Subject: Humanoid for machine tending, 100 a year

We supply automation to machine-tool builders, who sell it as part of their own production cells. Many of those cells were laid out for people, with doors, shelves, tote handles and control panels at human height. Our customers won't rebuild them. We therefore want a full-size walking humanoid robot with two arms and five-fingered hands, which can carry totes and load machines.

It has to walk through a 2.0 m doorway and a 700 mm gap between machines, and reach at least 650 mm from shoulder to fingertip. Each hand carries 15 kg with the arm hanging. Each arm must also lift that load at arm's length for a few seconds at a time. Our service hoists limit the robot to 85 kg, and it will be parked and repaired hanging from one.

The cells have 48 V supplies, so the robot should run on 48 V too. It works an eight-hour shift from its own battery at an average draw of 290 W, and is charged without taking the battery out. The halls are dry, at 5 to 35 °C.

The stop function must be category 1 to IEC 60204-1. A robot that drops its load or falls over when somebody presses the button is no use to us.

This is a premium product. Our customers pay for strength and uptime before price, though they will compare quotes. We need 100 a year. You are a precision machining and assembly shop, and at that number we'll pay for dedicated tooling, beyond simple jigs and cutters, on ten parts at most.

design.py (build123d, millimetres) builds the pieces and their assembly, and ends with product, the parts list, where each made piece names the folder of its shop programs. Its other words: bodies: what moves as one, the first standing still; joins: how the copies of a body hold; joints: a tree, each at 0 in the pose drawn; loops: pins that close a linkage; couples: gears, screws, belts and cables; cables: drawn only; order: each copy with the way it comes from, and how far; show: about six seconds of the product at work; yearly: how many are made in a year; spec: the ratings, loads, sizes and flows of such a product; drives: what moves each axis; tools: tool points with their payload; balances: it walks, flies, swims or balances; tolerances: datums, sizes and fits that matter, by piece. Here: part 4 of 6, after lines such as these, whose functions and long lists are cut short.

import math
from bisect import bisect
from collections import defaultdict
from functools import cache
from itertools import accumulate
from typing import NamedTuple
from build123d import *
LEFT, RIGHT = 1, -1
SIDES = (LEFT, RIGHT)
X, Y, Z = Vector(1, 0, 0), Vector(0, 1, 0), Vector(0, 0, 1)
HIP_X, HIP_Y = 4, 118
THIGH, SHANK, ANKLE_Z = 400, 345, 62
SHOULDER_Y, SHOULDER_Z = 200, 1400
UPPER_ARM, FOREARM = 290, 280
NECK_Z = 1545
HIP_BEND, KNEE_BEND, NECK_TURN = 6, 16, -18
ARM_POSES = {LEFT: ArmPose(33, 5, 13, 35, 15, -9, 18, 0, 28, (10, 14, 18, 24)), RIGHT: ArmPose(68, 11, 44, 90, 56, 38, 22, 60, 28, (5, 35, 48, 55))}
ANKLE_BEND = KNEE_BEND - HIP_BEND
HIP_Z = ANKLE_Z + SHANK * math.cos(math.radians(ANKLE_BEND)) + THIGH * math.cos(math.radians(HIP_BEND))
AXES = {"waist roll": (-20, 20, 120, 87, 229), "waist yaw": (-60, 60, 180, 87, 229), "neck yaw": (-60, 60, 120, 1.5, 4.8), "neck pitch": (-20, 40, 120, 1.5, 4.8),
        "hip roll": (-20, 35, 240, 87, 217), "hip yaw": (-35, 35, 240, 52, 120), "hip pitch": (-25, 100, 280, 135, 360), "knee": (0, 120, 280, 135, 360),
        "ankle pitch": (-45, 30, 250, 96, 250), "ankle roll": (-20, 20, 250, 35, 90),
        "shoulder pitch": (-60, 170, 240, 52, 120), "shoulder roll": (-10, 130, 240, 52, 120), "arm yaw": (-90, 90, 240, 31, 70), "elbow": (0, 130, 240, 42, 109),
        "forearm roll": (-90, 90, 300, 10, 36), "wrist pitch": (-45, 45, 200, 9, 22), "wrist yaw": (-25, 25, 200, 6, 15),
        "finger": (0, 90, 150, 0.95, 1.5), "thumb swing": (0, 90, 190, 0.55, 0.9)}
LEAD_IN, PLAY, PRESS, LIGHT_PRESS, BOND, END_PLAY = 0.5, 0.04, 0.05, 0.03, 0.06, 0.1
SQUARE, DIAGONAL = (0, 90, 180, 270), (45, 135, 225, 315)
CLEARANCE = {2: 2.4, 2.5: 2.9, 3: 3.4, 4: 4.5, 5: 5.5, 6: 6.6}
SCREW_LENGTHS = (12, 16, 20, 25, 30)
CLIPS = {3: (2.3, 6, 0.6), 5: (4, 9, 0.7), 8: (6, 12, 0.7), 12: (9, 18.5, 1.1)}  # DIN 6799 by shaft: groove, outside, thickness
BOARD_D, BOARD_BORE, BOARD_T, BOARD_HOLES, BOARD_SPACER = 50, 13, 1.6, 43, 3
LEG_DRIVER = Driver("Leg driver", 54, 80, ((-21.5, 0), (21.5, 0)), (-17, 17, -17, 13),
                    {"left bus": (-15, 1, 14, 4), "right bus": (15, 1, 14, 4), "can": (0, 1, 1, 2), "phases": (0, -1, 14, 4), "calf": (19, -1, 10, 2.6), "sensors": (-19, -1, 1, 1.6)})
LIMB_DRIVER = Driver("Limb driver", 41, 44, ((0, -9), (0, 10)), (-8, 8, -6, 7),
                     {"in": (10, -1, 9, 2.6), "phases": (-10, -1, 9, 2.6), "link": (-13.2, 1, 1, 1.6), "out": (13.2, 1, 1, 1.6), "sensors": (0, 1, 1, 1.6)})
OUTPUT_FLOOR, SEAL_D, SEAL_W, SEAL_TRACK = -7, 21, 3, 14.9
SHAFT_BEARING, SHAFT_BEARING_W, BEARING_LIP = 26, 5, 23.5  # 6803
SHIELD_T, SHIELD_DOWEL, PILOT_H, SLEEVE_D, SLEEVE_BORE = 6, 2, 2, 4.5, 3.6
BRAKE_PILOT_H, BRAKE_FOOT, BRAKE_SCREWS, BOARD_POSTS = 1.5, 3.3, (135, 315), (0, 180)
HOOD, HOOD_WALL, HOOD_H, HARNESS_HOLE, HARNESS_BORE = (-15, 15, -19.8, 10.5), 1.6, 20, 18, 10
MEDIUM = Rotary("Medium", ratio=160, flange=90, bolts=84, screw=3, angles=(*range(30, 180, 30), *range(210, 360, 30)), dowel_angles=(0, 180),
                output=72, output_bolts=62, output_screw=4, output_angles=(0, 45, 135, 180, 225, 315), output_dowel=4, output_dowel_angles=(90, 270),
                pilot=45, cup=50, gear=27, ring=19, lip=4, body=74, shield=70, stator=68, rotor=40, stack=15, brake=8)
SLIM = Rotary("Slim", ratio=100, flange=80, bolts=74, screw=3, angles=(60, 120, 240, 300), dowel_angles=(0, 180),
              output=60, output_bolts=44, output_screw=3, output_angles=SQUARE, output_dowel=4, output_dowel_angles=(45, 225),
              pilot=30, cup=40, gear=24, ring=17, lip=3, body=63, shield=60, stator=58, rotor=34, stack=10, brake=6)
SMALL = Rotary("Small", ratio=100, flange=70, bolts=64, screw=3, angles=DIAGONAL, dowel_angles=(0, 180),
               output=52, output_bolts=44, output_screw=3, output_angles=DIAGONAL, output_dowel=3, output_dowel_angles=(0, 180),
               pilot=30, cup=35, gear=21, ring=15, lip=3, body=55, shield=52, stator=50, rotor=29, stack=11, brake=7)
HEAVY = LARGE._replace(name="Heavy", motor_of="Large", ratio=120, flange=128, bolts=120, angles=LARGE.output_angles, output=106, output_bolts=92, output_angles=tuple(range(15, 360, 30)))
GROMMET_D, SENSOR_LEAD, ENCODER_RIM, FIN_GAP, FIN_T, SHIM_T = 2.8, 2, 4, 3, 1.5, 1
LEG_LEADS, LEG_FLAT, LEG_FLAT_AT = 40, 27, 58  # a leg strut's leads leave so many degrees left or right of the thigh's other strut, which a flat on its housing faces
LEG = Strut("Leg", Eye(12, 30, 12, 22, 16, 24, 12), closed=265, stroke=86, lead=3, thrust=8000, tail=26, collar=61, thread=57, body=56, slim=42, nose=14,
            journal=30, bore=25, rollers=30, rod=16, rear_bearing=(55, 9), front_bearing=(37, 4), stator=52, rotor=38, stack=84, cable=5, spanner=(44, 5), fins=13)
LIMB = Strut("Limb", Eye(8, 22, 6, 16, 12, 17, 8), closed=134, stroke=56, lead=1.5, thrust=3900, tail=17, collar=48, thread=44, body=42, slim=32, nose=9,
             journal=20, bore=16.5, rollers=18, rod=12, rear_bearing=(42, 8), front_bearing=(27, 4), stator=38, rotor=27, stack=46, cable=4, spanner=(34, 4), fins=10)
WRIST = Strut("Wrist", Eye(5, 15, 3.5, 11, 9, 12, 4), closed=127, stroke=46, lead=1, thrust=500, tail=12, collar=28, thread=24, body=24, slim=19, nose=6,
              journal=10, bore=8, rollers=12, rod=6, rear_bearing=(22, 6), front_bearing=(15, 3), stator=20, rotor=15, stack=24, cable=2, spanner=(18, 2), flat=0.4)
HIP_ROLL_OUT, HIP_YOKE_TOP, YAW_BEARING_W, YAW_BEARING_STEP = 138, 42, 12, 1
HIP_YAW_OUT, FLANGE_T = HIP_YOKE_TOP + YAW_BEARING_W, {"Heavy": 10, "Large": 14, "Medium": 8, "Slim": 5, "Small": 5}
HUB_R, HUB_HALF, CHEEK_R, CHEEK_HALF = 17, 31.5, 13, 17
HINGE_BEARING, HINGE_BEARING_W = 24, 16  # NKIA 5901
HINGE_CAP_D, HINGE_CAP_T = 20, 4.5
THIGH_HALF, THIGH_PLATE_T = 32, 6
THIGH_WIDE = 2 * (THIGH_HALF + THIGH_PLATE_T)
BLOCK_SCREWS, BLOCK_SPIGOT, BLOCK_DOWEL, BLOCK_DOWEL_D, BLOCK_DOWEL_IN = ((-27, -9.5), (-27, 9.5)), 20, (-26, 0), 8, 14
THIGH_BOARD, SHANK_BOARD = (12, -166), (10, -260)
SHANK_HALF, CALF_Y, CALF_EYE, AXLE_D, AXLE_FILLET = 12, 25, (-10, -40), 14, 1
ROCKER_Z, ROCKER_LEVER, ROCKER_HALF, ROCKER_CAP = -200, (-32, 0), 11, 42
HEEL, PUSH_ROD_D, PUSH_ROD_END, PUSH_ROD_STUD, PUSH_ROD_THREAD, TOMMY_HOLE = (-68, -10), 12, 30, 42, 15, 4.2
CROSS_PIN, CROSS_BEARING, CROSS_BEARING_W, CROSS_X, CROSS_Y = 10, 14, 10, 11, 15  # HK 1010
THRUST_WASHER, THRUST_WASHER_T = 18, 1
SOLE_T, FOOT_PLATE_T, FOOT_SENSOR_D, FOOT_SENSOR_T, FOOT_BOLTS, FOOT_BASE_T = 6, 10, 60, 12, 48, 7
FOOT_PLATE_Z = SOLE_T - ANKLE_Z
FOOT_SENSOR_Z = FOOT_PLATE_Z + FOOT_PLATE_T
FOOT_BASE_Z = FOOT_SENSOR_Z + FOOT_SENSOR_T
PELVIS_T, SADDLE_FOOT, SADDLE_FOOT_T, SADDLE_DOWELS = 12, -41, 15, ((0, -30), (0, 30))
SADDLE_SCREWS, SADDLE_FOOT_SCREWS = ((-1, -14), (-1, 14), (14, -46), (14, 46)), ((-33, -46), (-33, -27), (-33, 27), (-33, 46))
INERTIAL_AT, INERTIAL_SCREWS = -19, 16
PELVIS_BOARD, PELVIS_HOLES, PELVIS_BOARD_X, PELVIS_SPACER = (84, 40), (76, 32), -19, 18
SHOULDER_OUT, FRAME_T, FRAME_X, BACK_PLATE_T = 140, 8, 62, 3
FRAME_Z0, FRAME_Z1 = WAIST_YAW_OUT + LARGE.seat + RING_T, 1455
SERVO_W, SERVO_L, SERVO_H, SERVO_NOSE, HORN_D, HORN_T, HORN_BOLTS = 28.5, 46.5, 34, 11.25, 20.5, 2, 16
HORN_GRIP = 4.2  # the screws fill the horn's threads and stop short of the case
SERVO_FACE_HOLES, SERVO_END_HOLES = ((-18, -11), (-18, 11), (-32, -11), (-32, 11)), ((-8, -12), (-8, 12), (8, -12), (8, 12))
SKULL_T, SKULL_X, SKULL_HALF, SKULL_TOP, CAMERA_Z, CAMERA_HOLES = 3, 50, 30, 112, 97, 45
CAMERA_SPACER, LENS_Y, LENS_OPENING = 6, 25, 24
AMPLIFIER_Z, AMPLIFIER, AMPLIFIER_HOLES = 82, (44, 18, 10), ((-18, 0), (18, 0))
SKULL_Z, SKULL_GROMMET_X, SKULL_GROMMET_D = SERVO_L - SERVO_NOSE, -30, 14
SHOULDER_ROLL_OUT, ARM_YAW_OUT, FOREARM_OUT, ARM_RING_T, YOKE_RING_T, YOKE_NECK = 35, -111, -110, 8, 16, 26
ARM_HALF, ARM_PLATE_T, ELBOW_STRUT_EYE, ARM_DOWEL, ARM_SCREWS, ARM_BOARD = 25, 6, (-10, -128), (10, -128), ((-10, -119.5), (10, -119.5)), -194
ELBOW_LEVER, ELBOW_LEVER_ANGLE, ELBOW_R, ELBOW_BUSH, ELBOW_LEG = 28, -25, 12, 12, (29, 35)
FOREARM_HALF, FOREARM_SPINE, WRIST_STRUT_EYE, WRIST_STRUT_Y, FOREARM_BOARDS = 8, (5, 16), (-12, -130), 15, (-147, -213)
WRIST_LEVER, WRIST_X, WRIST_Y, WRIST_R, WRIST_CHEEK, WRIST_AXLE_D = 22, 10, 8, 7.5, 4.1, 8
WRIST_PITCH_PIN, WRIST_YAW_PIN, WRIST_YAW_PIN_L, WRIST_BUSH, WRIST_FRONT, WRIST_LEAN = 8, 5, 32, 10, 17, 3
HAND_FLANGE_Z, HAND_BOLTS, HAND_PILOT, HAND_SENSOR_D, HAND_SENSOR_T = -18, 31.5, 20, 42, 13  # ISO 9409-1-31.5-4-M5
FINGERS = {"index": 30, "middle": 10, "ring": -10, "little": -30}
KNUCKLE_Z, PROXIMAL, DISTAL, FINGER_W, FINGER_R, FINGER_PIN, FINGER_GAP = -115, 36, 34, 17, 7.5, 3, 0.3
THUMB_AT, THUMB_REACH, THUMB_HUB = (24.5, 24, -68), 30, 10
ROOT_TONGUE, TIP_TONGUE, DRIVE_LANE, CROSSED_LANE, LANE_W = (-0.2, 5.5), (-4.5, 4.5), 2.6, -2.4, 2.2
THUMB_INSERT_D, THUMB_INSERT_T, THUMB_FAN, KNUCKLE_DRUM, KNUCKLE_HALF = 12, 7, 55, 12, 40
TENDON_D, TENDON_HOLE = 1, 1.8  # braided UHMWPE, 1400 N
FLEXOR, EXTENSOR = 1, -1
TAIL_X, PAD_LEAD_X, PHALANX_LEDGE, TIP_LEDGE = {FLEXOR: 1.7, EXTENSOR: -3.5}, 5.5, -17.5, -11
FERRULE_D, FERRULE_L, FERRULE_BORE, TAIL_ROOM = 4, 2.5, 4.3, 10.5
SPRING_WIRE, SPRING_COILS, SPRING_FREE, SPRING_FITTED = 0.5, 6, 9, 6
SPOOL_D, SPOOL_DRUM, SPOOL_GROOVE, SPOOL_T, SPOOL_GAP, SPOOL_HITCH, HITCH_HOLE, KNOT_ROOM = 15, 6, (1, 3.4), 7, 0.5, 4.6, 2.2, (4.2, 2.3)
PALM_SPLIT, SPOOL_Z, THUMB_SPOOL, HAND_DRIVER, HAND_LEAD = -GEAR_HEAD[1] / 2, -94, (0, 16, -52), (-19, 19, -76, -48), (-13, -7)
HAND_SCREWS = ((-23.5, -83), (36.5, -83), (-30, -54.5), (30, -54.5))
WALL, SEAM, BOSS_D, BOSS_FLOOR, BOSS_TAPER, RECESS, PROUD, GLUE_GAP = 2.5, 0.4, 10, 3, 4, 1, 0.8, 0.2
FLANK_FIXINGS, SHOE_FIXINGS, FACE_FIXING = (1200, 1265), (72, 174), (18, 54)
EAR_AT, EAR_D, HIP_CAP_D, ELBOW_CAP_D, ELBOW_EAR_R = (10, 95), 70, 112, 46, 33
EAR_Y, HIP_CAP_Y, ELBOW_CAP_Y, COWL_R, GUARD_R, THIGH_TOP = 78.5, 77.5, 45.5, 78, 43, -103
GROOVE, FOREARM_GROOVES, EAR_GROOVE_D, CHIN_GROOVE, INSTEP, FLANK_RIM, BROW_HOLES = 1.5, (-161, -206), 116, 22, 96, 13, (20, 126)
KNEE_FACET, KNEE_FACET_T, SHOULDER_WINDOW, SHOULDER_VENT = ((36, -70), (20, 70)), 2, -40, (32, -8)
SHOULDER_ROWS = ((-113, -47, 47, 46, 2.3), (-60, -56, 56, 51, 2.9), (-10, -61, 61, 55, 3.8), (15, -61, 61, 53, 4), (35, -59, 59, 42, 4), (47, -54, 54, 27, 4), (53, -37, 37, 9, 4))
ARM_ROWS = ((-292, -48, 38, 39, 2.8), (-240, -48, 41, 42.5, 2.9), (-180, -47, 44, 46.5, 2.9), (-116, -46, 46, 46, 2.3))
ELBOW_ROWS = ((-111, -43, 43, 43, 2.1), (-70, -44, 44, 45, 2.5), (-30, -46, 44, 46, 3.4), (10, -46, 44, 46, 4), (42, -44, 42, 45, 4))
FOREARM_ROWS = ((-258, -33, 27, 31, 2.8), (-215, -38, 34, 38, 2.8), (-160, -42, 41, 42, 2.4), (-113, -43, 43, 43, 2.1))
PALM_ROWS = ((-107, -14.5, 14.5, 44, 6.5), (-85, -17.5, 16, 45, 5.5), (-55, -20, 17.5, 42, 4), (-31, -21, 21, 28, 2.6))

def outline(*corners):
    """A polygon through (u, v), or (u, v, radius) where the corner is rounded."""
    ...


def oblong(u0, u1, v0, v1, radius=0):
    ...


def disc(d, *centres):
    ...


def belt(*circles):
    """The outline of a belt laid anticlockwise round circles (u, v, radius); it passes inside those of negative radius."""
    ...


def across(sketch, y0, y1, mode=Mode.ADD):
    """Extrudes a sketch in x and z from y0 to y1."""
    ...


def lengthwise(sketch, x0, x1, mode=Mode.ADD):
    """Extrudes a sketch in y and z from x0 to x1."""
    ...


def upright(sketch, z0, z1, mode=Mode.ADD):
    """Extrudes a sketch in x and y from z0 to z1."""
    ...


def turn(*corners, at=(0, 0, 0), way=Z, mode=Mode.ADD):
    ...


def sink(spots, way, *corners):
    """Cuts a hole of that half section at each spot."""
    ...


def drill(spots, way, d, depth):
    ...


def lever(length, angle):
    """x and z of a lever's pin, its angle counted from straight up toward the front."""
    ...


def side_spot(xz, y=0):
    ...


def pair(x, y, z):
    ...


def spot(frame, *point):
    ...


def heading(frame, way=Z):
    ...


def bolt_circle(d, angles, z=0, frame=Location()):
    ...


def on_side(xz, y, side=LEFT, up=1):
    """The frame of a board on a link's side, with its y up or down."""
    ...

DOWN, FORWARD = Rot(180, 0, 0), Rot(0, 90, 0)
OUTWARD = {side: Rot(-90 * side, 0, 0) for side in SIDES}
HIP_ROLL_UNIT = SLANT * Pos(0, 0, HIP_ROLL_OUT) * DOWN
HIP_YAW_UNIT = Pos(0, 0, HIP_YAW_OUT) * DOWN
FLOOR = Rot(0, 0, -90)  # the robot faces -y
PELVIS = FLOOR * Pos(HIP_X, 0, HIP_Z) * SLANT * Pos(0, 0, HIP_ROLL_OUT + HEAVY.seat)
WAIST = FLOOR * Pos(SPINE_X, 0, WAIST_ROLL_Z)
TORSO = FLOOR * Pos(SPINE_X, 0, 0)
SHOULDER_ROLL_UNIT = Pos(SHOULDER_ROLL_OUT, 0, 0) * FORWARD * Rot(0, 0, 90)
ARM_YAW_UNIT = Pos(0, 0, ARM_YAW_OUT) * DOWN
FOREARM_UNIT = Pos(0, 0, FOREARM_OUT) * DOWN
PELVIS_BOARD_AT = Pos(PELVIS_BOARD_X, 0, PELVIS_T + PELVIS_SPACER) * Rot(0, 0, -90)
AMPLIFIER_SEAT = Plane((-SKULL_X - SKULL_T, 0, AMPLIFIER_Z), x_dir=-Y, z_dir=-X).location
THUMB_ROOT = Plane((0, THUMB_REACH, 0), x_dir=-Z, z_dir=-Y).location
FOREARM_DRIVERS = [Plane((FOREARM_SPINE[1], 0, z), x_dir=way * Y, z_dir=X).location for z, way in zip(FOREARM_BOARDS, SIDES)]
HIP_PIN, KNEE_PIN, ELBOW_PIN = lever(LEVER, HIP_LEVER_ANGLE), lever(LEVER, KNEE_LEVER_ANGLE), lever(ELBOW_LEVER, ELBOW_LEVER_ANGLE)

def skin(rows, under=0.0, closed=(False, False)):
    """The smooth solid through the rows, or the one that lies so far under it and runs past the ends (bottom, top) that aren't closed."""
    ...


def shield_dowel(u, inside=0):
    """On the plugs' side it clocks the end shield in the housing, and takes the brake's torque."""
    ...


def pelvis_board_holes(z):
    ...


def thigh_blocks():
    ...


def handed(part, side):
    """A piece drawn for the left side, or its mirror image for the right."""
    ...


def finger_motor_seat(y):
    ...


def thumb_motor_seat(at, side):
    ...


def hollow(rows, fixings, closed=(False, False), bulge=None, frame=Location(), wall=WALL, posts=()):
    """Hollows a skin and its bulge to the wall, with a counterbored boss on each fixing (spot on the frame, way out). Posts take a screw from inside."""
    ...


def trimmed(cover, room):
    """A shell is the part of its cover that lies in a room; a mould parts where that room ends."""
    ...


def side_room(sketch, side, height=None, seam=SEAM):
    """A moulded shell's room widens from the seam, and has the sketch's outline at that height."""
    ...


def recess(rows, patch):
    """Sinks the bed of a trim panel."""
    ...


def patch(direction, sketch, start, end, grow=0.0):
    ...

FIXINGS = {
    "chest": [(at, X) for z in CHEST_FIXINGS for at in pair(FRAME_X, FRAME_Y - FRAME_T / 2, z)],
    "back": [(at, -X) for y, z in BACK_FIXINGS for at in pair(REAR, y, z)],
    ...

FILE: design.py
def shoulder_room():
    slot = MEDIUM.output / 2 + 2
    with BuildPart() as room:
        lengthwise(oblong(-90, 90, SHOULDER_ROWS[0][0], 90), SEAM, 120)
        across(outline((0, SHOULDER_WINDOW - 1), (slot, SHOULDER_WINDOW, 8), (slot, 90), (0, 90)), 0, 90, Mode.SUBTRACT)
        lengthwise(disc(6, SHOULDER_VENT), slot, 120, Mode.SUBTRACT)
        across(outline((0, -51), (slot, -50, 16), (slot, 90), (0, 90)), -90, 0, Mode.SUBTRACT)
    return room.part


def make_shoulder_shell(side):
    """The front half on that side; turned round, it is the rear half on the other."""
    with BuildPart() as cover:
        add(skin(SHOULDER_ROWS))
        hollow(SHOULDER_ROWS, FIXINGS["shoulder"], (False, True))
    return handed(trimmed(cover.part, shoulder_room()), side)


@cache
def arm_cover():
    with BuildPart() as cover:
        add(skin(ARM_ROWS))
        hollow(ARM_ROWS, FIXINGS["arm"])
    return cover.part


def arm_room(side):
    top = ARM_ROWS[-1][0] + UPPER_ARM
    with BuildPart() as room:
        side_room(Pos(0, -UPPER_ARM) * (outline((0, 0), lever(140, 23), (90, 130), (90, top), (-90, top), (-90, 6)) - disc(2 * ELBOW_EAR_R + 4)), side)
    return room.part


def make_arm_shell(side):
    return trimmed(arm_cover(), arm_room(side))


@cache
def elbow_cover():
    with BuildPart() as cover:
        add(skin(ELBOW_ROWS))
        turn((0, -ELBOW_CAP_Y - 1.5), (ELBOW_CAP_D + 16, -ELBOW_CAP_Y - 1.5, 3), (ELBOW_CAP_D + 16, ELBOW_CAP_Y + 1.5, 3), (0, ELBOW_CAP_Y + 1.5), way=Y)
        hollow(ELBOW_ROWS, FIXINGS["elbow"], bulge=patch(across, disc(ELBOW_CAP_D + 11), WALL - ELBOW_CAP_Y, ELBOW_CAP_Y - WALL))
        for side in SIDES:
            drill([(0, side * ELBOW_CAP_Y, 0)], side * Y, ELBOW_CAP_D + SEAM, 5)
    return cover.part


def elbow_room(side):
    end = ELBOW_ROWS[0][0]
    with BuildPart() as room:
        side_room(outline((0, 0), (-90, -66), (-90, end), (47, end)) + disc(2 * ELBOW_EAR_R), side)
    return room.part


def make_elbow_shell(side):
    return trimmed(elbow_cover(), elbow_room(side))


def make_elbow_guard():
    spots = [at for at, _ in FIXINGS["guard"]]
    with BuildPart() as guard:
        Sphere(GUARD_R, rotation=(90, 0, 0))
        Sphere(GUARD_R - 2, rotation=(90, 0, 0), mode=Mode.SUBTRACT)
        lengthwise(oblong(-24, 24, -29, 26, 6), -60, -15, Mode.INTERSECT)
        lengthwise(disc(BOSS_D, *[at[1:] for at in spots]), -GUARD_R, -ELBOW_R)
        Sphere(GUARD_R - 0.1, rotation=(90, 0, 0), mode=Mode.INTERSECT)
        sink(spots, -X, (0, 0), (CLEARANCE[3], 0), (CLEARANCE[3], BOSS_FLOOR), (6.5, BOSS_FLOOR), (6.5, 40), (0, 40))
    return guard.part


def make_elbow_lid():
    """It closes the crook of the arm over the forearm roll unit."""
    z, d, top = FOREARM_OUT + SMALL.seat, SMALL.collar + 0.1, -45
    with BuildPart() as lid:
        turn((d, z), (d + 4, z), (d + 4, z + 10), (SMALL.body + 6, top, 1), (30, top), (30, top - 2), (SMALL.body + 2.5, top - 2), (d, z + 9.5))
        upright(oblong(17, 60, -21, 21), z, -40, Mode.INTERSECT)
    return lid.part


@cache
def forearm_cover():
    with BuildPart() as rib:
        across(belt((-2, -130, 9), (-3, -240, 6)), -60, 60)
        add(skin(FOREARM_ROWS, -2), mode=Mode.INTERSECT)
    with BuildPart() as cover:
        add(skin(FOREARM_ROWS))
        for z in FOREARM_GROOVES:
            recess(FOREARM_ROWS, patch(upright, disc(120), z, z + GROOVE))
        add(rib.part)
        hollow(FOREARM_ROWS, FIXINGS["forearm"])
    return cover.part


def forearm_room(side):
    with BuildPart() as room:
        side_room(oblong(-90, 90, FOREARM_ROWS[0][0], FOREARM_ROWS[-1][0]), side)
        lengthwise(oblong(-4, 4, -246, -140, 3.5), -90, 90, Mode.SUBTRACT)
    return room.part


def make_forearm_shell(side):
    return trimmed(forearm_cover(), forearm_room(side))


# ---------------------------------------------------------------- Putting it together

PLACES, BODIES = defaultdict(list), defaultdict(list, pelvis=[])
JOINS, JOINTS, LOOPS, COUPLES, DRIVES, TOOLS, ORDER, STANCE = [], [], [], [], [], [], [], {}
FRAMES = {"pelvis": ("pelvis", PELVIS), "trunk": ("torso", TORSO)}
NAMES, DRIVERS = {LEFT: "left", RIGHT: "right"}, {}


def put(piece, place, body):
    PLACES[piece].append(place)
    BODIES[body].append(copy := f"{piece}-{len(PLACES[piece])}")
    return copy


def aimed(at, way):
    return Plane(at, z_dir=way).location


class Bench:
    """The steps of one sub-assembly. Places and ways are given in the frame of the link that is being worked on."""

    def __init__(self, name, body, frame):
        self.name, self.steps = name, []
        self.work_on(body, frame)

    def work_on(self, body, frame):
        self.body, self.frame = body, frame

    def place(self, piece, at=Location(), body=None, **joins):
        copy = put(piece, self.frame * at, body or self.body)
        JOINS.extend([copy, other, kind] for kind, other in joins.items())
        return copy

    def step(self, copies, way, travel):
        way_in = {"path": [heading(self.frame, move) for move in way]} if isinstance(way, list) else {"from": heading(self.frame, way), "travel": travel}
        self.steps.append({"put": copies, **(way_in if self.steps else {})})

    def fit(self, piece, way=Z, travel=60, at=Location(), body=None, **joins):
        self.step([copy := self.place(piece, at, body, **joins)], way, travel)
        return copy

    def fit_all(self, piece, spots, way, travel=40, **joins):
        self.step(copies := [self.place(piece, aimed(at, way), **joins) for at in spots], way, travel)
        return copies

    def screw(self, m, length, spots, way, kind="Cap", room=15):
        self.fit_all(f"{kind} screw {'' if kind == 'Tapping' else 'M'}{m}x{length}", spots, way, length + room)

    def cover(self, piece, fixings, way, travel=90, at=Location(), length=8):
        copy = self.fit(piece, way, travel, at)
        self.cover_screws(fixings, way, at, length)
        return copy

    def cover_screws(self, fixings, way, at=Location(), length=8, room=55):
        self.screw(3, length, [spot(at, *where) + way * BOSS_FLOOR for where, out in fixings if heading(at, out).dot(way) > 0.9], way, "Button", room)

    def pin(self, d, grip, at, side, *pressed_into):
        """A headed pin along y, put in from that side, and its clip."""
        place = Pos(side_spot(at, side * grip / 2)) * OUTWARD[-side]
        copy = self.fit(f"Pin {d}x{grip}", side * Y, grip + 10, place)
        self.clip(d, place * Pos(0, 0, grip + END_PLAY))
        JOINS.extend([copy, other, "press"] for other in pressed_into)

    def hinge_bearings(self, hub, thigh):
        """The two bearings of a hip or knee with the spacer between them; gives their inner rings."""
        rings = []
        for way in SIDES:
            rings.append(bearing(self, "Hinge bearing", Pos(0, way * (HUB_HALF - HINGE_BEARING_W), 0) * OUTWARD[way], way * Y, 30, self.body, thigh, hub))
            if way == LEFT:
                self.fit("Hinge spacer", -Y, 60, OUTWARD[LEFT], thigh)
        return rings

    def hinge_pin(self, at, side, pressed_into):
        head, end = (side_spot(at, way * THIGH_WIDE / 2) for way in (side, -side))
        copy = self.fit("Pin 12x76", side * Y, THIGH_WIDE + 10, aimed(head, -side * Y))
        self.fit_all("Hinge cap", [end], -side * Y, 20)
        self.screw(6, 16, [end - side * HINGE_CAP_T * Y], -side * Y, "Countersunk")
        JOINS.extend([copy, other, "press"] for other in pressed_into)

    def thrust_washers(self, pin_way, half, way):
        """They slide in between the ankle cross and its cheeks before the pin goes through."""
        self.step([self.place("Thrust washer", aimed(side * (half - THRUST_WASHER_T) * pin_way, side * pin_way)) for side in SIDES], way, 25)

    def clip(self, d, at):
        self.fit(f"E-clip {CLIPS[d][0]}", -heading(at, X), 2 * d, at)

    def driver(self, name, board, at, link):
        """A strut's driver board on two spacers and its gap pad."""
        way = heading(at)
        self.fit(f"{board.piece} pad", way, 20, at, glue=link)
        self.fit_all("Board spacer", board.screws(at), way)
        self.fit(board.piece, way, 40, at * Pos(0, 0, BOARD_SPACER))
        self.screw(2.5, 10, board.screws(at, BOARD_SPACER + BOARD_T), way)
        FRAMES[f"{name} driver"], DRIVERS[name] = (self.body, self.frame * at * Pos(0, 0, BOARD_SPACER)), board

    def mount(self, other, way, travel=150):
        ORDER.append({"group": other.name, "steps": other.steps})
        self.step([f"@{other.name}"], way, travel)

    def flange_screws(self, u, at, face):
        self.screw(u.screw, 5 * round((face + u.seat + 7) / 5), bolt_circle(u.bolts, u.angles, face, at), heading(at))

    def output_screws(self, u, at, angles=None, between=0):
        grip = FLANGE_T[u.name] + between
        length = min(length for length in SCREW_LENGTHS if length >= grip + 2 * u.output_screw)
        self.screw(u.output_screw, length, bolt_circle(u.output_bolts, angles or u.output_angles, grip, at), heading(at))

    def diamond_pins(self, u, face, pressed_into):
        """The pilot centres a flange, so both pins are set with their relief toward it and bear only round the circle."""
        d = u.output_dowel
        places = [Rot(0, 0, angle) * Pos(u.output_bolts / 2, 0, face - d) for angle in u.output_dowel_angles]
        self.step([self.place(f"Diamond pin {d}x{2 * d}", at, press=pressed_into) for at in places], Z, 20)

    def yaw_bearing(self, u, at, output_body):
        """The output's pilot centres it; gives the height of its outer ring's face."""
        self.fit("Yaw spacer", heading(at), 30, at)
        rings = Bench(f"{output_body} bearing", output_body, self.frame * at)
        rings.diamond_pins(u, YAW_BEARING_W, bearing(rings, "Yaw bearing", Location(), Z, 0, self.body, output_body, None))
        self.mount(rings, heading(at), 30)
        return YAW_BEARING_W - YAW_BEARING_STEP

    def unit(self, name, u, at, output_body, plug, hooded=False, steadied=False):
        """Bolts a rotary unit into its ring with its plugs toward one of the two dowels; all units of a size are alike."""
        tail = Plane(at.position, x_dir=heading(at).cross(plug), z_dir=heading(at)).location
        self.mount(rotary_unit(name, u, self.frame * at, self.frame * tail, self.body, output_body, hooded), heading(at), u.length + 20)
        self.flange_screws(u, at, self.yaw_bearing(u, at, output_body) if steadied else u.ring - u.gear)

def axis(name, kind, on, moves, frame, way, stands_at):
    low, high = AXES[kind][:2]
    JOINTS.append({"name": name, "type": "hinge", "on": on, "moves": moves, "at": frame.position, "axis": heading(frame, way), "range": [low - stands_at, high - stands_at]})
    STANCE[name] = stands_at
    FRAMES[moves] = moves, frame * Location((0, 0, 0), way, stands_at)
    return FRAMES[moves][1]


def drive(joint, by, kind=None, **more):
    speed, rated, peak = AXES[kind or joint.removeprefix("left ").removeprefix("right ")][2:]
    DRIVES.append({"joint": joint, "by": by, "rated": rated, "peak": peak, "speed": speed, "brake": False, **more})


def bearing(bench, name, at, way, travel, outer_body, inner_body, seat):
    outer, inner = bench.place(f"{name} outer ring", at, outer_body), bench.place(f"{name} inner ring", at, inner_body)
    bench.step([outer, inner], way, travel)
    if seat:
        JOINS.append([outer, seat, "press"])
    return inner


def rotary_unit(name, u, frame, tail, fixed, output_body, hooded):
    size, spinning = u.core, f"{name} rotor"
    FRAMES[f"{name} unit"] = fixed, tail
    rotor = Bench(spinning, spinning, frame)
    shaft = rotor.fit(f"{size} rotor shaft")
    magnets = rotor.fit(f"{size} rotor", -Z, glue=shaft)
    front = bearing(rotor, "Floating bearing", Pos(0, 0, -u.bearing_at), Z, 40, fixed, spinning, None)
    shield = Bench(f"{name} shield", fixed, tail)
    plate = shield.fit(f"{size} end shield")
    rear = bearing(shield, "Shaft bearing", Pos(0, 0, -u.bearing_end), Z, 20, fixed, spinning, None)
    shield.fit("Retaining ring", Z, 20, Pos(0, 0, -u.shield_at))
    shield.fit_all("Lead sleeve", bolt_circle(u.stator - 8, (90,), -u.brake_at), Z, 20, glue=plate)

    unit = Bench(f"{name} unit", fixed, frame)
    housing = unit.fit(f"{u.name} housing", at=frame.inverse() * tail * Rot(0, 0, 270 - u.plug_angle))
    unit.fit("Wave spring", -Z, 60, Pos(0, 0, SHAFT_BEARING_W - u.bearing_at))
    stator = unit.fit(f"{size} stator", -Z, glue=housing)
    unit.mount(rotor, -Z, 90)
    unit.mount(shield, -Z, 40)
    unit.fit_all(f"Dowel {u.screw}x{u.dowel_length}", bolt_circle(u.bolts, u.dowel_angles, -u.seat - u.dowel_end), Z, 20, glue=housing)
    # Both ends of the shaft are still free, so each of these two is pressed home against an anvil under the other end.
    generator = unit.fit(f"{u.name} wave generator", Z, 20, body=spinning, press=shaft)
    unit.fit(f"{size} brake disc", -Z, 20, body=spinning, press=shaft)
    reducer = Bench(f"{name} reducer", fixed, frame)
    output = put(f"{u.name} reducer output", turned_with(name, frame), output_body)
    reducer.step([reducer.place(f"{u.name} reducer ring"), output], Z, 0)
    reducer.fit("Shaft seal", -Z, 40, Pos(0, 0, OUTPUT_FLOOR), output_body, press=output)
    # The pins are pressed in while the output's back still lies on the anvil.
    reducer.work_on(output_body, turned_with(name, frame))
    reducer.diamond_pins(u, 0, output)
    unit.mount(reducer, Z, 50)
    wire_tube = unit.fit(f"{size} wire tube", Z, 100, body=output_body, glue=output)
    unit.fit("Motor encoder ring", -Z, 20, Pos(0, 0, -u.shaft_end), spinning, glue=shaft)
    unit.work_on(output_body, turned_with(name, frame))
    unit.fit("Output encoder ring", -Z, 20, Pos(0, 0, -u.magnet_end), glue=wire_tube)
    if not u.wide:
        for z, way in ((PILOT_H, Z), (-u.tube_end, -Z)):
            unit.fit_all("Tube bush", [(0, 0, z)], way, 15, press=wire_tube)
    unit.work_on(fixed, tail)
    unit.fit_all("Dowel 2x5", shield_dowel(u, 4), -Y, 20, glue=plate)
    unit.fit(f"{size} brake", -Z, 30)
    unit.screw(2.5, 8, bolt_circle(BOARD_HOLES, BRAKE_SCREWS, -u.brake_at - BRAKE_FOOT), -Z)
    board = Bench(f"{name} board", fixed, tail * Pos(0, 0, -u.board_at) * DOWN)
    board.fit("Tube guide", -Z, 10, glue=board.fit("Driver board"))
    unit.mount(board, -Z, 20)
    if u.wide:  # an end bush doesn't pass the guide, so it follows the board
        unit.work_on(output_body, turned_with(name, frame))
        for z, way in zip(u.wide_tube_ends, (-Z, Z)):
            unit.fit_all("Tube end bush", [(0, 0, z)], way, 15, press=wire_tube)
        unit.work_on(fixed, tail)
    unit.fit_all("Standoff", bolt_circle(BOARD_HOLES, BOARD_POSTS, -u.tube_end), -Z, 15)
    cap = unit.fit(f"{size} {'hooded' if hooded else 'rear'} cap", -Z, 40)
    unit.screw(2.5, 4, bolt_circle(BOARD_HOLES, BOARD_POSTS, -u.length), -Z, "Button")
    if hooded:
        unit.fit_all("Harness grommet", [(0, 0, WALL - HOOD_H - u.tube_end)], -Z, 15, snap=cap)

    JOINS.extend([[front, shaft, "press"], [rear, shaft, "press"], [plate, housing, "press"]])
    JOINTS.append({"name": spinning, "type": "hinge", "on": fixed, "moves": spinning, "at": spot(frame, 0, 0, -u.motor), "axis": heading(frame)})
    COUPLES.append({"follows": spinning, "drive": name, "ratio": u.ratio + 1, "between": [generator, output], "unit": True})  # the flexspline stands still
    drive(name, [stator, magnets], brake=True)
    return unit


def strut(name, s, rear, front, pin_way, on, to, leads_at, swivels=False):
    """Builds a strut between two pins, with its leads at that angle; gives its bench, and its stator and rotor."""
    size, long, case, rod, spinning = s.name, (front - rear).length, f"{name} case", f"{name} rod", f"{name} nut"
    frame = Plane(rear, x_dir=pin_way.cross(front - rear), z_dir=front - rear).location
    FRAMES[name] = case, frame * Rot(0, 0, leads_at)
    unit = Bench(name, case, frame)
    housing = unit.fit(f"{size} strut housing", at=Rot(0, 0, leads_at))
    rotor = Bench(spinning, spinning, frame)
    nut, screw = rotor.place(f"{size} screw nut"), rotor.place(f"{size} screw rod", Pos(0, 0, long), rod)
    rotor.step([nut, screw], Z, 0)
    magnets = rotor.fit(f"{size} strut rotor", Z, long, glue=nut)
    for which, z, way in (("thrust", s.bearing_at, -Z), ("nose", s.nut_end - s.front_bearing[1], Z)):
        JOINS.append([bearing(rotor, f"{size} {which} bearing", Pos(0, 0, z), way, long, case, spinning, None), nut, "press"])
    rotor.fit(f"{size} lock nut", -Z, 20)
    rotor.fit(f"{size} encoder ring", -Z, 20, glue=nut)
    tail = Bench(f"{name} tail", *FRAMES[name])
    cap = tail.fit(f"{size} strut cap")
    tail.fit(f"{size} encoder head", Z, 30, glue=cap)
    tail.fit_all(f"{size} grommet", bolt_circle(2 * s.outlet, (0, 180), s.floor), -Z, 20, glue=cap)

    unit.fit(f"{size} rod bush", Z, 30, press=housing)
    stator = unit.fit(f"{size} strut stator", -Z, s.motor_end, glue=housing)
    unit.mount(rotor, -Z, long)
    unit.mount(tail, -Z, 40)
    unit.fit(f"{size} shim", -Z, 20, Pos(0, 0, s.tail - SHIM_T))
    if s.flat:
        unit.fit(f"{size} shim", Z, 20, Pos(0, 0, long - s.eye.neck), rod)
    rear_eye, front_eye = [unit.place(f"{size} load cell")], [unit.place(f"{size} rod end", Pos(0, 0, long), rod)]
    if swivels:
        rear_eye.append(put(f"{size} load cell ball", Pos(rear) * Rot(*FRAMES[on][1].orientation), on))
        front_eye.append(put(f"{size} rod end ball", Pos(front) * Rot(*FRAMES[to][1].orientation), to))
    unit.step(rear_eye, -Z, 30)
    unit.step(front_eye, Z, 30)

    swing = {"type": "ball", "axis": heading(frame)} if swivels else {"type": "hinge", "axis": pin_way}
    JOINTS.extend([{"name": f"{name} swing", "on": on, "moves": case, "at": rear, **swing},
                   {"name": name, "type": "slide", "on": case, "moves": rod, "at": spot(frame, 0, 0, s.end), "axis": heading(frame), "range": [s.closed - long, s.closed + s.stroke - long]},
                   {"name": spinning, "type": "hinge", "on": case, "moves": spinning, "at": spot(frame, 0, 0, s.shoulder), "axis": heading(frame)}])
    LOOPS.append({"between": [rod, to], "at": front, "axis": pin_way, **({"type": "ball"} if swivels else {})})
    COUPLES.append({"follows": spinning, "drive": name, "ratio": -360 / s.lead, "between": [nut, screw], "unit": True})
    return unit, [stator, magnets]


def push_rod(name, rocker, rocker_frame, foot, foot_frame, y):
    top, bottom, pin_way = spot(rocker_frame, *side_spot(HEEL)), spot(foot_frame, *side_spot(HEEL, y)), heading(foot_frame, Y)
    rod = Bench(name, name, Plane(top, x_dir=pin_way.cross(top - bottom), z_dir=top - bottom).location)
    rod.fit("Push rod", at=Pos(0, 0, -(SHANK + ROCKER_Z) / 2))
    for at, body in ((Pos(0, 0, -SHANK - ROCKER_Z) * DOWN, foot), (Location(), rocker)):
        eye = Bench(f"{name} eye at the {body.split()[-1]}", name, rod.frame * at)
        eye.step([eye.place("Push rod end"), ball := eye.place("Push rod ball", body=body)], Z, 0)
        eye.fit("Jam nut", -Z, 25, Pos(0, 0, -PUSH_ROD_END))
        rod.mount(eye, heading(at), 30)
    JOINTS.append({"name": name, "type": "ball", "on": rocker, "moves": name, "at": top, "axis": heading(rod.frame)})
    LOOPS.append({"between": [name, foot], "at": bottom, "axis": pin_way, "type": "ball"})
    return rod, ball


def build_foot(n, frame):
    foot = Bench(f"{n} foot", f"{n} foot", frame)
    plate = foot.fit("Foot plate", at=Pos(0, 0, FOOT_PLATE_Z))
    foot.fit("Foot force sensor", Z, 30, Pos(0, 0, FOOT_SENSOR_Z))
    foot.screw(5, 20, bolt_circle(FOOT_BOLTS, SQUARE, FOOT_PLATE_Z), -Z, "Countersunk")
    bracket = foot.fit("Foot bracket")
    foot.screw(5, 16, bolt_circle(FOOT_BOLTS, DIAGONAL, FOOT_BASE_Z + FOOT_BASE_T), Z, "Button")
    for x in (-CROSS_X - END_PLAY - CROSS_BEARING_W, CROSS_X + END_PLAY):
        foot.fit_all("Needle bush", [(x, 0, 0)], X, 60, press=bracket)
    sole = foot.fit("Sole", -Z, 20, Pos(0, 0, -ANKLE_Z), glue=plate)
    foot.fit("Shoe", Z, 90, Pos(0, 0, FOOT_PLATE_Z), glue=sole)
    foot.screw(2.9, 19, [(x, 0, FOOT_PLATE_Z) for x in SHOE_FIXINGS], -Z, "Tapping")
    foot.fit("Ankle axle", Y, 80, Pos(side_spot(HEEL)) * OUTWARD[LEFT], press=bracket)
    return foot


def build_shank(n, side, frame):
    body, ankle, foot = f"{n} shank", f"{n} ankle", f"{n} foot"
    cross_frame = axis(f"{n} ankle pitch", "ankle pitch", body, ankle, frame * Pos(0, 0, -SHANK), Y, -ANKLE_BEND)
    foot_frame = axis(f"{n} ankle roll", "ankle roll", ankle, foot, cross_frame, X, 0)
    shank = Bench(body, body, frame)
    beam = shank.fit("Shank")
    rings = shank.hinge_bearings(beam, f"{n} thigh")
    shank.fit("Ankle axle", Y, 80, Pos(side_spot(CALF_EYE)) * OUTWARD[LEFT], press=beam)
    shank.fit("Rocker axle", Y, 80, Pos(0, 0, ROCKER_Z) * OUTWARD[LEFT], press=beam)

    shoe = build_foot(n, foot_frame)
    shoe.work_on(ankle, cross_frame)
    cross = shoe.fit("Ankle cross")
    shoe.thrust_washers(X, CROSS_X, Z)
    shoe.fit_all("Dowel 10x40", [(-20, 0, 0)], X, 45, press=cross)
    shank.mount(shoe, -Z, 80)
    shank.work_on(ankle, cross_frame)
    shank.thrust_washers(Y, CROSS_Y, [26 * X, 90 * X + 60 * Z])
    for way in SIDES:
        shank.fit_all("Dowel 10x20", [(0, way * (CROSS_PIN / 2 + END_PLAY), 0)], way * Y, press=cross)
    shank.work_on(body, frame)
    for way in SIDES:
        shank.fit_all("Needle cup", [(0, way * (CROSS_Y + END_PLAY), -SHANK)], way * Y, press=beam)

    for way, which, joint, other in ((side, "outer", "pitch", "roll"), (-side, "inner", "roll", "pitch")):
        rocker, y = f"{n} {which} rocker", way * CALF_Y
        rocker_frame = frame * Pos(0, y, ROCKER_Z) * Rot(0, -ANKLE_BEND, 0)
        JOINTS.append({"name": rocker, "type": "hinge", "on": body, "moves": rocker, "at": rocker_frame.position, "axis": heading(frame, Y)})
        linkage = Bench(f"{n} {which} linkage", rocker, rocker_frame)
        arm = linkage.fit("Rocker")
        for end in SIDES:
            linkage.fit_all("Needle bush", [(0, end * (ROCKER_HALF - CROSS_BEARING_W), 0)], end * Y, press=arm)
        unit, motor = strut(f"{n} {which} calf strut", LIMB, spot(frame, *side_spot(CALF_EYE, y)), spot(rocker_frame, *side_spot(ROCKER_LEVER)), heading(frame, Y), body, rocker, 155 * way)
        drive(f"{n} ankle {joint}", motor, **{"with": f"{n} ankle {other}"})
        linkage.mount(unit, Z, 60)
        linkage.pin(LIMB.eye.pin, 2 * ROCKER_HALF, ROCKER_LEVER, -way, arm)
        rod, ball = push_rod(f"{n} {which} push rod", rocker, rocker_frame, foot, foot_frame, y)
        linkage.mount(rod, -X, 60)
        linkage.pin(LIMB.eye.pin, 2 * ROCKER_HALF, HEEL, -way, arm, ball)
        shank.work_on(body, frame)
        shank.mount(linkage, way * Y, 90)
        shank.clip(LIMB.eye.pin, Pos(side_spot(CALF_EYE, y + way * LIMB.eye.slot)) * OUTWARD[way])
        shank.fit_all("Rocker cap", [(0, y + way * (ROCKER_HALF + END_PLAY), ROCKER_Z)], way * Y)
        shank.screw(5, 12, [(0, y + way * (ROCKER_HALF + END_PLAY + 4), ROCKER_Z)], way * Y, "Button")
        shank.work_on(foot, foot_frame)
        shank.clip(LIMB.eye.pin, Pos(side_spot(HEEL, y + way * LIMB.eye.slot)) * OUTWARD[way])
        shank.work_on(body, frame)
        shank.driver(f"{n} {which} calf strut", LIMB_DRIVER, on_side(SHANK_BOARD, SHANK_HALF, way, -1), beam)
    return shank, beam, rings


def build_leg(robot, side):
    n, N = NAMES[side], NAMES[side].title()
    hip, yoke, thigh, shank = f"{n} hip", f"{n} hip yoke", f"{n} thigh", f"{n} shank"
    hip_frame = axis(f"{n} hip roll", "hip roll", "pelvis", hip, FLOOR * Pos(HIP_X, side * HIP_Y, HIP_Z), side * heading(HIP_ROLL_UNIT), 0)
    yoke_frame = axis(f"{n} hip yaw", "hip yaw", hip, yoke, hip_frame, side * Z, 0)
    thigh_frame = axis(f"{n} hip pitch", "hip pitch", yoke, thigh, yoke_frame, -Y, HIP_BEND)
    shank_frame = axis(f"{n} knee", "knee", thigh, shank, thigh_frame * Pos(0, 0, -THIGH), Y, KNEE_BEND)

    robot.work_on("pelvis", hip_frame)
    robot.unit(f"{n} hip roll", HEAVY, HIP_ROLL_UNIT, hip, -side * Y, hooded=True)
    robot.work_on(hip, hip_frame)
    robot.fit("Hip bracket", heading(HIP_ROLL_UNIT))
    robot.output_screws(HEAVY, HIP_ROLL_UNIT)
    robot.unit(f"{n} hip yaw", MEDIUM, HIP_YAW_UNIT, yoke, -X, hooded=True, steadied=True)
    hub = Bench(yoke, yoke, yoke_frame)
    block = hub.fit("Hip yoke")
    hip_rings = hub.hinge_bearings(block, thigh)
    robot.work_on(yoke, yoke_frame)
    robot.mount(hub, -Z, 60)
    robot.output_screws(MEDIUM, HIP_YAW_UNIT, between=YAW_BEARING_W)
    robot.cover("Hip cowl", FIXINGS["cowl"], X)

    box = Bench(thigh, thigh, thigh_frame)
    plates, blocks = [box.fit("Thigh plate", at=Pos(0, THIGH_HALF, 0))], []
    for at, joint, to, pin in zip(thigh_blocks(), ("knee", "hip pitch"), (shank, yoke), (spot(shank_frame, *side_spot(KNEE_PIN)), spot(yoke_frame, *side_spot(HIP_PIN)))):
        unit, motor = strut(f"{n} {joint} strut", LEG, spot(thigh_frame * at), pin, heading(thigh_frame, Y), thigh, to, LEG_LEADS * side * (1 if to == shank else -1))
        drive(f"{n} {joint}", motor)
        unit.work_on(thigh, thigh_frame * at)
        blocks.append(unit.fit("Thigh block", -X))
        unit.fit_all("Dowel 12x70", [(0, -35, 0)], Y, 80, press=blocks[-1])
        box.mount(unit, -Y, 90)
    plates.append(box.fit("Thigh plate", -Y, 40, Pos(0, -THIGH_WIDE / 2, 0)))
    for way, joint in ((side, "knee"), (-side, "hip pitch")):
        y, plate = way * (THIGH_HALF + THIGH_PLATE_T), plates[way == RIGHT]
        for at, spacer in zip(thigh_blocks(), blocks):
            dowel, = box.fit_all("Dowel 8x20", [spot(at, *side_spot(BLOCK_DOWEL, way * (THIGH_HALF - BLOCK_DOWEL_IN)))], way * Y, 25, press=spacer)
            JOINS.extend([[dowel, plate, "press"], [spacer, plate, "glue"]])
        box.screw(5, 16, [spot(at, x, 0, z) + y * Y for at in thigh_blocks() for x, z in BLOCK_SCREWS], way * Y)
        box.driver(f"{n} {joint} strut", LEG_DRIVER, on_side(THIGH_BOARD, THIGH_WIDE / 2, way), plate)
    robot.mount(box, -Z)
    robot.pin(LEG.eye.pin, 2 * CHEEK_HALF, HIP_PIN, side, block)
    robot.work_on(thigh, thigh_frame)
    robot.hinge_pin((0, 0), side, plates + hip_rings)
    lower, beam, knee_rings = build_shank(n, side, shank_frame)
    robot.mount(lower, -Z)
    robot.hinge_pin((0, -THIGH), side, plates + knee_rings)
    robot.work_on(shank, shank_frame * Rot(0, 0, 180))
    robot.pin(LEG.eye.pin, 2 * CHEEK_HALF, (-KNEE_PIN[0], KNEE_PIN[1]), -side, beam)

    robot.work_on(shank, shank_frame)
    for way in SIDES:
        robot.cover(f"Shin shell {NAMES[way]}", FIXINGS["shin"], way * Y)
    robot.fit("Knee cap", X, 90)
    for way in SIDES:
        robot.cover_screws(FIXINGS["knee"], way * Y)
    robot.work_on(thigh, thigh_frame)
    outer, inner, shield = ([((at.X, side * at.Y, at.Z), side * way) for at, way in FIXINGS[which]] for which in ("outer thigh", "inner thigh", "hip shield"))
    shell = robot.cover(f"{N} outer thigh shell", outer, side * Y)
    robot.fit(f"{N} thigh stripe", X, 30, glue=shell)
    for piece in ("Hip ring", "Hip cap"):
        robot.fit(piece, side * Y, 40, Plane((0, side * HIP_CAP_Y, 0), x_dir=Z, z_dir=side * Y).location, glue=shell)
    robot.cover(f"{N} inner thigh shell", inner, -side * Y)
    robot.cover(f"{N} hip shield", shield, -side * Y, 40)


def gearmotor(bench, at, way, output_body, angle=0):
    case, shaft = bench.place("Finger motor", at), bench.place("Finger motor shaft", at * Rot(0, 0, angle), output_body)
    bench.step([case, shaft], way, 50)
    return [case, shaft]


def tendon_ends(finger, lane, ledge, way_out):
    """Each tail is knotted behind a crimped ferrule. The extensor's sits on a spring, which keeps both tails taut."""
    for piece, tail, z, drop in (("Tendon spring", EXTENSOR, ledge, 4), ("Ferrule", EXTENSOR, ledge - SPRING_FITTED, 1), ("Ferrule", FLEXOR, ledge, 4)):
        finger.fit(piece, [-drop * Z, 20 * way_out], at=aimed((TAIL_X[tail], lane, z), -Z))


def build_finger(hand, name, root, frame, bend, motor_at, kind="Finger"):
    """A spool pulls the finger both ways by a looped tendon, and a crossed tendon from the fixed drum at its root bends the tip with it."""
    tip, spool = f"{name} tip", f"{name} spool"
    near = axis(name, "finger", root, name, frame, -Y, bend)
    far = axis(tip, "finger", name, tip, near * Pos(0, 0, -PROXIMAL), -Y, bend)
    winch = Bench(spool, hand.body, hand.frame * motor_at)
    motor = gearmotor(winch, Location(), Z, spool)
    winch.fit("Spool", Z, 20, Pos(0, 0, SPOOL_GAP), spool, glue=motor[1])
    hand.mount(winch, -X, 40)
    finger = Bench(name, tip, far)
    distal = finger.fit(f"{kind} tip")
    tendon_ends(finger, CROSSED_LANE, TIP_LEDGE, X)
    finger.fit("Tactile pad", X, 20, glue=distal)
    link = Bench(f"{name} phalanx", name, near)
    proximal = link.fit(f"{kind} phalanx")
    tendon_ends(link, DRIVE_LANE, PHALANX_LEDGE, -Z)
    finger.work_on(name, near)
    finger.mount(link, Z, 40)
    finger.fit_all("Dowel 3x16", [(0, -8, -PROXIMAL)], Y, 30, press=proximal)
    fork = hand.frame.inverse() * frame
    hand.fit("Ferrule", [heading(fork, 5 * Y), heading(fork, -30 * Z)], at=fork * aimed((-FERRULE_L / 2, CROSSED_LANE, (KNUCKLE_DRUM + TENDON_D) / 2), X), body=root)
    hand.mount(finger, heading(fork, -Z), 40)
    JOINTS.append({"name": spool, "type": "hinge", "on": hand.body, "moves": spool, "at": winch.frame.position, "axis": heading(winch.frame)})
    COUPLES.extend([{"follows": spool, "drive": name, "ratio": (KNUCKLE_DRUM + TENDON_D) / (SPOOL_DRUM + TENDON_D), "cable": True},
                    {"follows": tip, "drive": name, "ratio": 1, "cable": True}])
    FRAMES[spool], FRAMES[f"{name} root"] = (spool, winch.frame), (root, frame)
    drive(name, motor, "finger")


def build_hand(n, side, frame):
    pose, body, thumb = ARM_POSES[side], f"{n} hand", f"{n} thumb base"
    hand = Bench(body, body, frame)
    palm = hand.fit(f"{n.title()} palm")
    hand.fit_all("Insert M3x6", bolt_circle(HAND_BOLTS, SQUARE, PALM_ROWS[-1][0]), Z, 15)
    for (finger, y), bend in zip(FINGERS.items(), pose.fingers):
        build_finger(hand, f"{n} {finger}", body, frame * Pos(0, side * y, KNUCKLE_Z), bend, finger_motor_seat(side * y))
    hand.fit_all("Knuckle rod", [(0, 0, KNUCKLE_Z)], Y, 100)
    for way in SIDES:
        hand.clip(FINGER_PIN, Pos(0, way * (KNUCKLE_HALF + END_PLAY), KNUCKLE_Z) * OUTWARD[way])

    pivot = Pos(THUMB_AT[0], side * THUMB_AT[1], THUMB_AT[2])
    base_frame = axis(f"{n} thumb swing", "thumb swing", body, thumb, frame * pivot, -side * Z, pose.thumb_swing) * Rot(0, 0, 90 - 90 * side)
    swing = Bench(thumb, body, frame * pivot)
    motor = gearmotor(swing, Plane((0, 0, THUMB_HUB + FINGER_GAP), x_dir=side * Y, z_dir=-Z).location, Z, thumb, side * pose.thumb_swing)
    swing.work_on(thumb, base_frame)
    insert = swing.fit("Thumb insert", -Z, 20, Pos(0, 0, THUMB_HUB - THUMB_INSERT_T) * Rot(0, 0, 90))
    base = swing.fit("Thumb base", -Z, 20, glue=insert)
    drive(f"{n} thumb swing", motor)
    hand.mount(swing, side * Y, 70)
    hand.fit_all("Dowel 3x12", [spot(pivot, 0, 0, 5 - THUMB_HUB - FINGER_GAP)], -Z, 16, press=palm)
    root = base_frame * THUMB_ROOT
    build_finger(hand, f"{n} thumb", thumb, root, pose.thumb, thumb_motor_seat(THUMB_SPOOL, side), "Thumb")
    hand.work_on(thumb, root)
    hand.fit_all("Dowel 3x16", [(0, -8, 0)], Y, 30, press=base)

    hand.work_on(body, frame)
    back = Bench(f"{n} hand back", body, frame)
    back.fit("Hand driver", X, 20, glue=back.fit("Hand back"))
    hand.mount(back, -X, 30)
    hand.screw(2.2, 9.5, [(PALM_SPLIT - 2.5, *at) for at in HAND_SCREWS], -X, "Tapping")
    hand.fit("Wrist force sensor", Z, 30, Pos(0, 0, HAND_FLANGE_Z))
    hand.screw(3, 10, bolt_circle(HAND_BOLTS, SQUARE, HAND_FLANGE_Z - HAND_SENSOR_T + 4), Z)
    bracket = hand.fit("Wrist bracket", Z, 30)
    hand.screw(5, 12, bolt_circle(HAND_BOLTS, DIAGONAL, HAND_FLANGE_Z + 5), Z, "Button")
    hand.fit("Wrist axle", Y, 60, Pos(-WRIST_LEVER, 0, 0) * OUTWARD[LEFT], press=bracket)
    TOOLS.append({"on": palm, "at": spot(frame, 20, 0, -80), "payload_kg": 15})
    return hand, bracket


def build_forearm(limb, n, side, frame):
    pose, body, wrist, hand = ARM_POSES[side], f"{n} forearm", f"{n} wrist", f"{n} hand"
    cross_frame = axis(f"{n} wrist pitch", "wrist pitch", body, wrist, frame * Pos(0, 0, -FOREARM), -Y, pose.wrist_pitch)
    hand_frame = axis(f"{n} wrist yaw", "wrist yaw", wrist, hand, cross_frame, side * X, pose.wrist_yaw)
    limb.work_on(body, frame)
    beam = limb.fit("Forearm frame", -Z)
    limb.output_screws(SMALL, FOREARM_UNIT)
    for way in SIDES:
        limb.fit_all("Wrist bush", [(0, way * (WRIST_Y + END_PLAY), -FOREARM)], way * Y, 20, press=beam)
    end, bracket = build_hand(n, side, hand_frame)
    end.fit("Wrist cross", Z, 30, hand_frame.inverse() * cross_frame, wrist)
    for way, joint, other in ((LEFT, "pitch", "yaw"), (RIGHT, "yaw", "pitch")):
        y, name = way * WRIST_STRUT_Y, f"{n} wrist {joint} strut"
        unit, motor = strut(name, WRIST, spot(frame, *side_spot(WRIST_STRUT_EYE, y)), spot(hand_frame, -WRIST_LEVER, y, 0), heading(frame, Y), body, hand, 150 * way, True)
        drive(f"{n} wrist {joint}", motor, **{"with": f"{n} wrist {other}"})
        end.mount(unit, way * Y, 60)
        end.clip(WRIST.eye.pin, Pos(-WRIST_LEVER, y + way * WRIST.eye.slot, 0) * OUTWARD[way])
        limb.driver(name, LIMB_DRIVER, FOREARM_DRIVERS[way == RIGHT], beam)
    limb.mount(end, [-26 * Z, -70 * X])
    limb.work_on(wrist, cross_frame)
    limb.fit("Wrist pin", Y, 40, OUTWARD[LEFT])
    limb.work_on(hand, hand_frame)
    limb.fit_all("Pull dowel 5x32", [(WRIST_FRONT - WRIST_YAW_PIN_L, 0, 0)], X, 45, press=bracket)
    limb.work_on(body, frame)
    limb.pin(WRIST.eye.pin, 2 * WRIST_STRUT_Y + WRIST.eye.wide, WRIST_STRUT_EYE, LEFT)
    for way in SIDES:
        limb.cover(f"Forearm shell {NAMES[way]}", FIXINGS["forearm"], way * Y)


def build_arm(robot, side):
    n, pose = NAMES[side], ARM_POSES[side]
    shoulder, yoke, arm, elbow, forearm = (f"{n} {link}" for link in ("shoulder", "shoulder yoke", "upper arm", "elbow link", "forearm"))
    shoulder_frame = axis(f"{n} shoulder pitch", "shoulder pitch", "torso", shoulder, TORSO * Pos(0, side * SHOULDER_Y, SHOULDER_Z), -Y, pose.pitch)
    yoke_frame = axis(f"{n} shoulder roll", "shoulder roll", shoulder, yoke, shoulder_frame, side * X, pose.roll)
    arm_frame = axis(f"{n} arm yaw", "arm yaw", yoke, arm, yoke_frame, -side * Z, pose.yaw)
    elbow_frame = axis(f"{n} elbow", "elbow", arm, elbow, arm_frame * Pos(0, 0, -UPPER_ARM), -Y, pose.elbow)
    forearm_frame = axis(f"{n} forearm roll", "forearm roll", elbow, forearm, elbow_frame * Rot(0, 0, -90 * side), side * Z, pose.twist)

    robot.work_on("torso", TORSO)
    robot.unit(f"{n} shoulder pitch", MEDIUM, Pos(0, side * SHOULDER_OUT, SHOULDER_Z) * OUTWARD[side], shoulder, -X)
    robot.work_on(shoulder, shoulder_frame)
    robot.fit("Shoulder bracket", side * Y, at=Rot(90 - 90 * side, 0, 0))
    robot.output_screws(MEDIUM, Pos(0, side * (SHOULDER_OUT - SHOULDER_Y), 0) * OUTWARD[side])
    robot.unit(f"{n} shoulder roll", MEDIUM, SHOULDER_ROLL_UNIT, yoke, -side * Y)
    limb = Bench(f"{n} arm", yoke, yoke_frame)
    limb.fit("Shoulder yoke")
    limb.unit(f"{n} arm yaw", SLIM, ARM_YAW_UNIT, arm, -X)

    limb.work_on(arm, arm_frame)
    head = limb.fit("Arm head", -Z)
    limb.output_screws(SLIM, ARM_YAW_UNIT)
    link = Bench(elbow, elbow, elbow_frame)
    cage = link.fit("Elbow link")
    for way in SIDES:
        link.fit_all("Elbow bush", [(0, way * (ARM_HALF - 1 - END_PLAY), 0)], way * Y, press=cage)
    unit, motor = strut(f"{n} elbow strut", LIMB, spot(arm_frame, *side_spot(ELBOW_STRUT_EYE)), spot(elbow_frame, *side_spot(ELBOW_PIN)), heading(arm_frame, Y), arm, elbow, 55 * side)
    drive(f"{n} elbow", motor)
    link.mount(unit, heading(elbow_frame.inverse() * arm_frame, -X), 60)
    link.pin(LIMB.eye.pin, 2 * ROCKER_HALF, ELBOW_PIN, LEFT, cage)
    link.unit(f"{n} forearm roll", SMALL, FOREARM_UNIT, forearm, -X)
    link.cover("Elbow guard", FIXINGS["guard"], -X)
    link.fit("Elbow lid", X, 30, glue=cage)
    limb.mount(link, -Z, 60)
    limb.fit_all("Dowel 8x60", [side_spot(ELBOW_STRUT_EYE, -30 * side)], side * Y, 70, press=head)
    plates = []
    for way in SIDES:
        limb.fit_all("Dowel 8x20", [side_spot(ARM_DOWEL, 10 * way)], way * Y, 25, press=head)
        plates.append(limb.fit("Arm plate", way * Y, 15, Pos(0, way * (ARM_HALF + ARM_PLATE_T / 2) - ARM_PLATE_T / 2, 0)))
        limb.screw(4, 16, [side_spot(at, way * (ARM_HALF + ARM_PLATE_T)) for at in ARM_SCREWS], way * Y)
    limb.pin(LIMB.eye.pin, 2 * (ARM_HALF + ARM_PLATE_T), (0, -UPPER_ARM), side, *plates)
    limb.driver(f"{n} elbow strut", LIMB_DRIVER, on_side((0, ARM_BOARD), ARM_HALF + ARM_PLATE_T, side, -1), plates[side == RIGHT])
    build_forearm(limb, n, side, forearm_frame)

    for way in SIDES:
        limb.work_on(arm, arm_frame)
        limb.cover(f"Arm shell {NAMES[way]}", FIXINGS["arm"], way * Y, 50)
        limb.work_on(elbow, elbow_frame)
        shell = limb.cover(f"Elbow shell {NAMES[way]}", FIXINGS["elbow"], way * Y, 50)
        limb.fit_all("Elbow cap", [(0, way * ELBOW_CAP_Y, 0)], way * Y, 20, glue=shell)
    robot.work_on(yoke, yoke_frame)
    robot.mount(limb, [6 * X, -120 * Z])
    robot.output_screws(MEDIUM, SHOULDER_ROLL_UNIT)
    for way in SIDES:
        robot.cover(f"Shoulder shell {NAMES[way * side]}", FIXINGS["shoulder"], way * X, at=Rot(0, 0, 90 - 90 * way))


def servo(bench, joint, at, way, output_body):
    parts = [bench.place("Neck servo", at), put("Neck servo horn", turned_with(joint, bench.frame * at), output_body)]
    bench.step(parts, way, 60)
    drive(joint, parts)

def build_head(robot):
    neck_frame = FRAMES["neck"][1]
    head_frame = axis("neck pitch", "neck pitch", "neck", "head", neck_frame, Y, 0)
    robot.work_on("neck", neck_frame)
    robot.fit("Neck yoke")
    robot.screw(2, 6, bolt_circle(HORN_BOLTS, SQUARE, FRAME_Z1 + HORN_T + HORN_GRIP - NECK_Z), Z)
    robot.work_on("head", head_frame)
    servo(robot, "neck pitch", Plane((0, SERVO_H / 2, 0), x_dir=-Z, z_dir=Y).location, Z, "neck")
    robot.work_on("neck", neck_frame)
    for way in SIDES:
        robot.screw(2, 6, bolt_circle(HORN_BOLTS, SQUARE, SERVO_H / 2 + HORN_T + HORN_GRIP, OUTWARD[way]), way * Y)
    robot.work_on("head", head_frame)
    robot.fit("Skull grommet", Z, 20, Pos(SKULL_GROMMET_X, 0, SKULL_Z), snap=robot.fit("Skull bracket"))
    robot.screw(2.5, 6, [(*at, SKULL_Z + SKULL_T) for at in SERVO_END_HOLES], Z)
    robot.fit_all("Camera spacer", pair(SKULL_X + SKULL_T, CAMERA_HOLES / 2, CAMERA_Z), X)
    robot.fit("Depth camera", X, 30, Pos(SKULL_X + SKULL_T + CAMERA_SPACER, 0, CAMERA_Z))
    robot.screw(3, 12, pair(SKULL_X, CAMERA_HOLES / 2, CAMERA_Z), -X, "Button")
    robot.fit("Amplifier", -X, 30, AMPLIFIER_SEAT)
    robot.screw(3, 6, [spot(AMPLIFIER_SEAT, *at, 3) for at in AMPLIFIER_HOLES], -X, "Button")
    face = Bench("face", "head", head_frame)
    shell = face.fit("Face shell")
    face.fit("Visor", X, glue=shell)
    face.fit("Crest", Z, glue=shell)
    for way in SIDES:
        ear = Bench(f"{NAMES[way]} ear", "head", head_frame * aimed(side_spot(EAR_AT, way * EAR_Y), way * Y))
        ear.fit("Speaker", -Z, 20, glue=ear.fit("Ear", glue=shell))
        face.mount(ear, way * Y, 30)
    robot.mount(face, X, 150)
    robot.screw(2.9, 9.5, pair(SKULL_X, *FACE_FIXING), -X, "Tapping")
    robot.cover("Skull shell", FIXINGS["skull"], -X, length=6)


def build_pelvis():
    robot = Bench("robot", "pelvis", PELVIS)
    robot.fit("Pelvis plate")
    saddle = robot.fit("Waist saddle", -Z, at=PELVIS.inverse() * WAIST)
    robot.fit_all("Dowel 6x20", [(*at, -10) for at in SADDLE_DOWELS], Z, press=saddle)
    robot.screw(6, 25, [(*at, PELVIS_T) for at in SADDLE_SCREWS + SADDLE_FOOT_SCREWS], Z)
    robot.fit("Inertial sensor", Z, at=Pos(INERTIAL_AT, 0, PELVIS_T) * Rot(0, 0, 90))
    robot.screw(3, 8, pair(INERTIAL_AT, INERTIAL_SCREWS, PELVIS_T + 3), Z, "Button")
    robot.fit_all("Pelvis board spacer", pelvis_board_holes(-PELVIS_SPACER), Z)
    robot.fit("Pelvis board", Z, at=PELVIS_BOARD_AT)
    robot.screw(3, 30, pelvis_board_holes(BOARD_T), Z)
    return robot
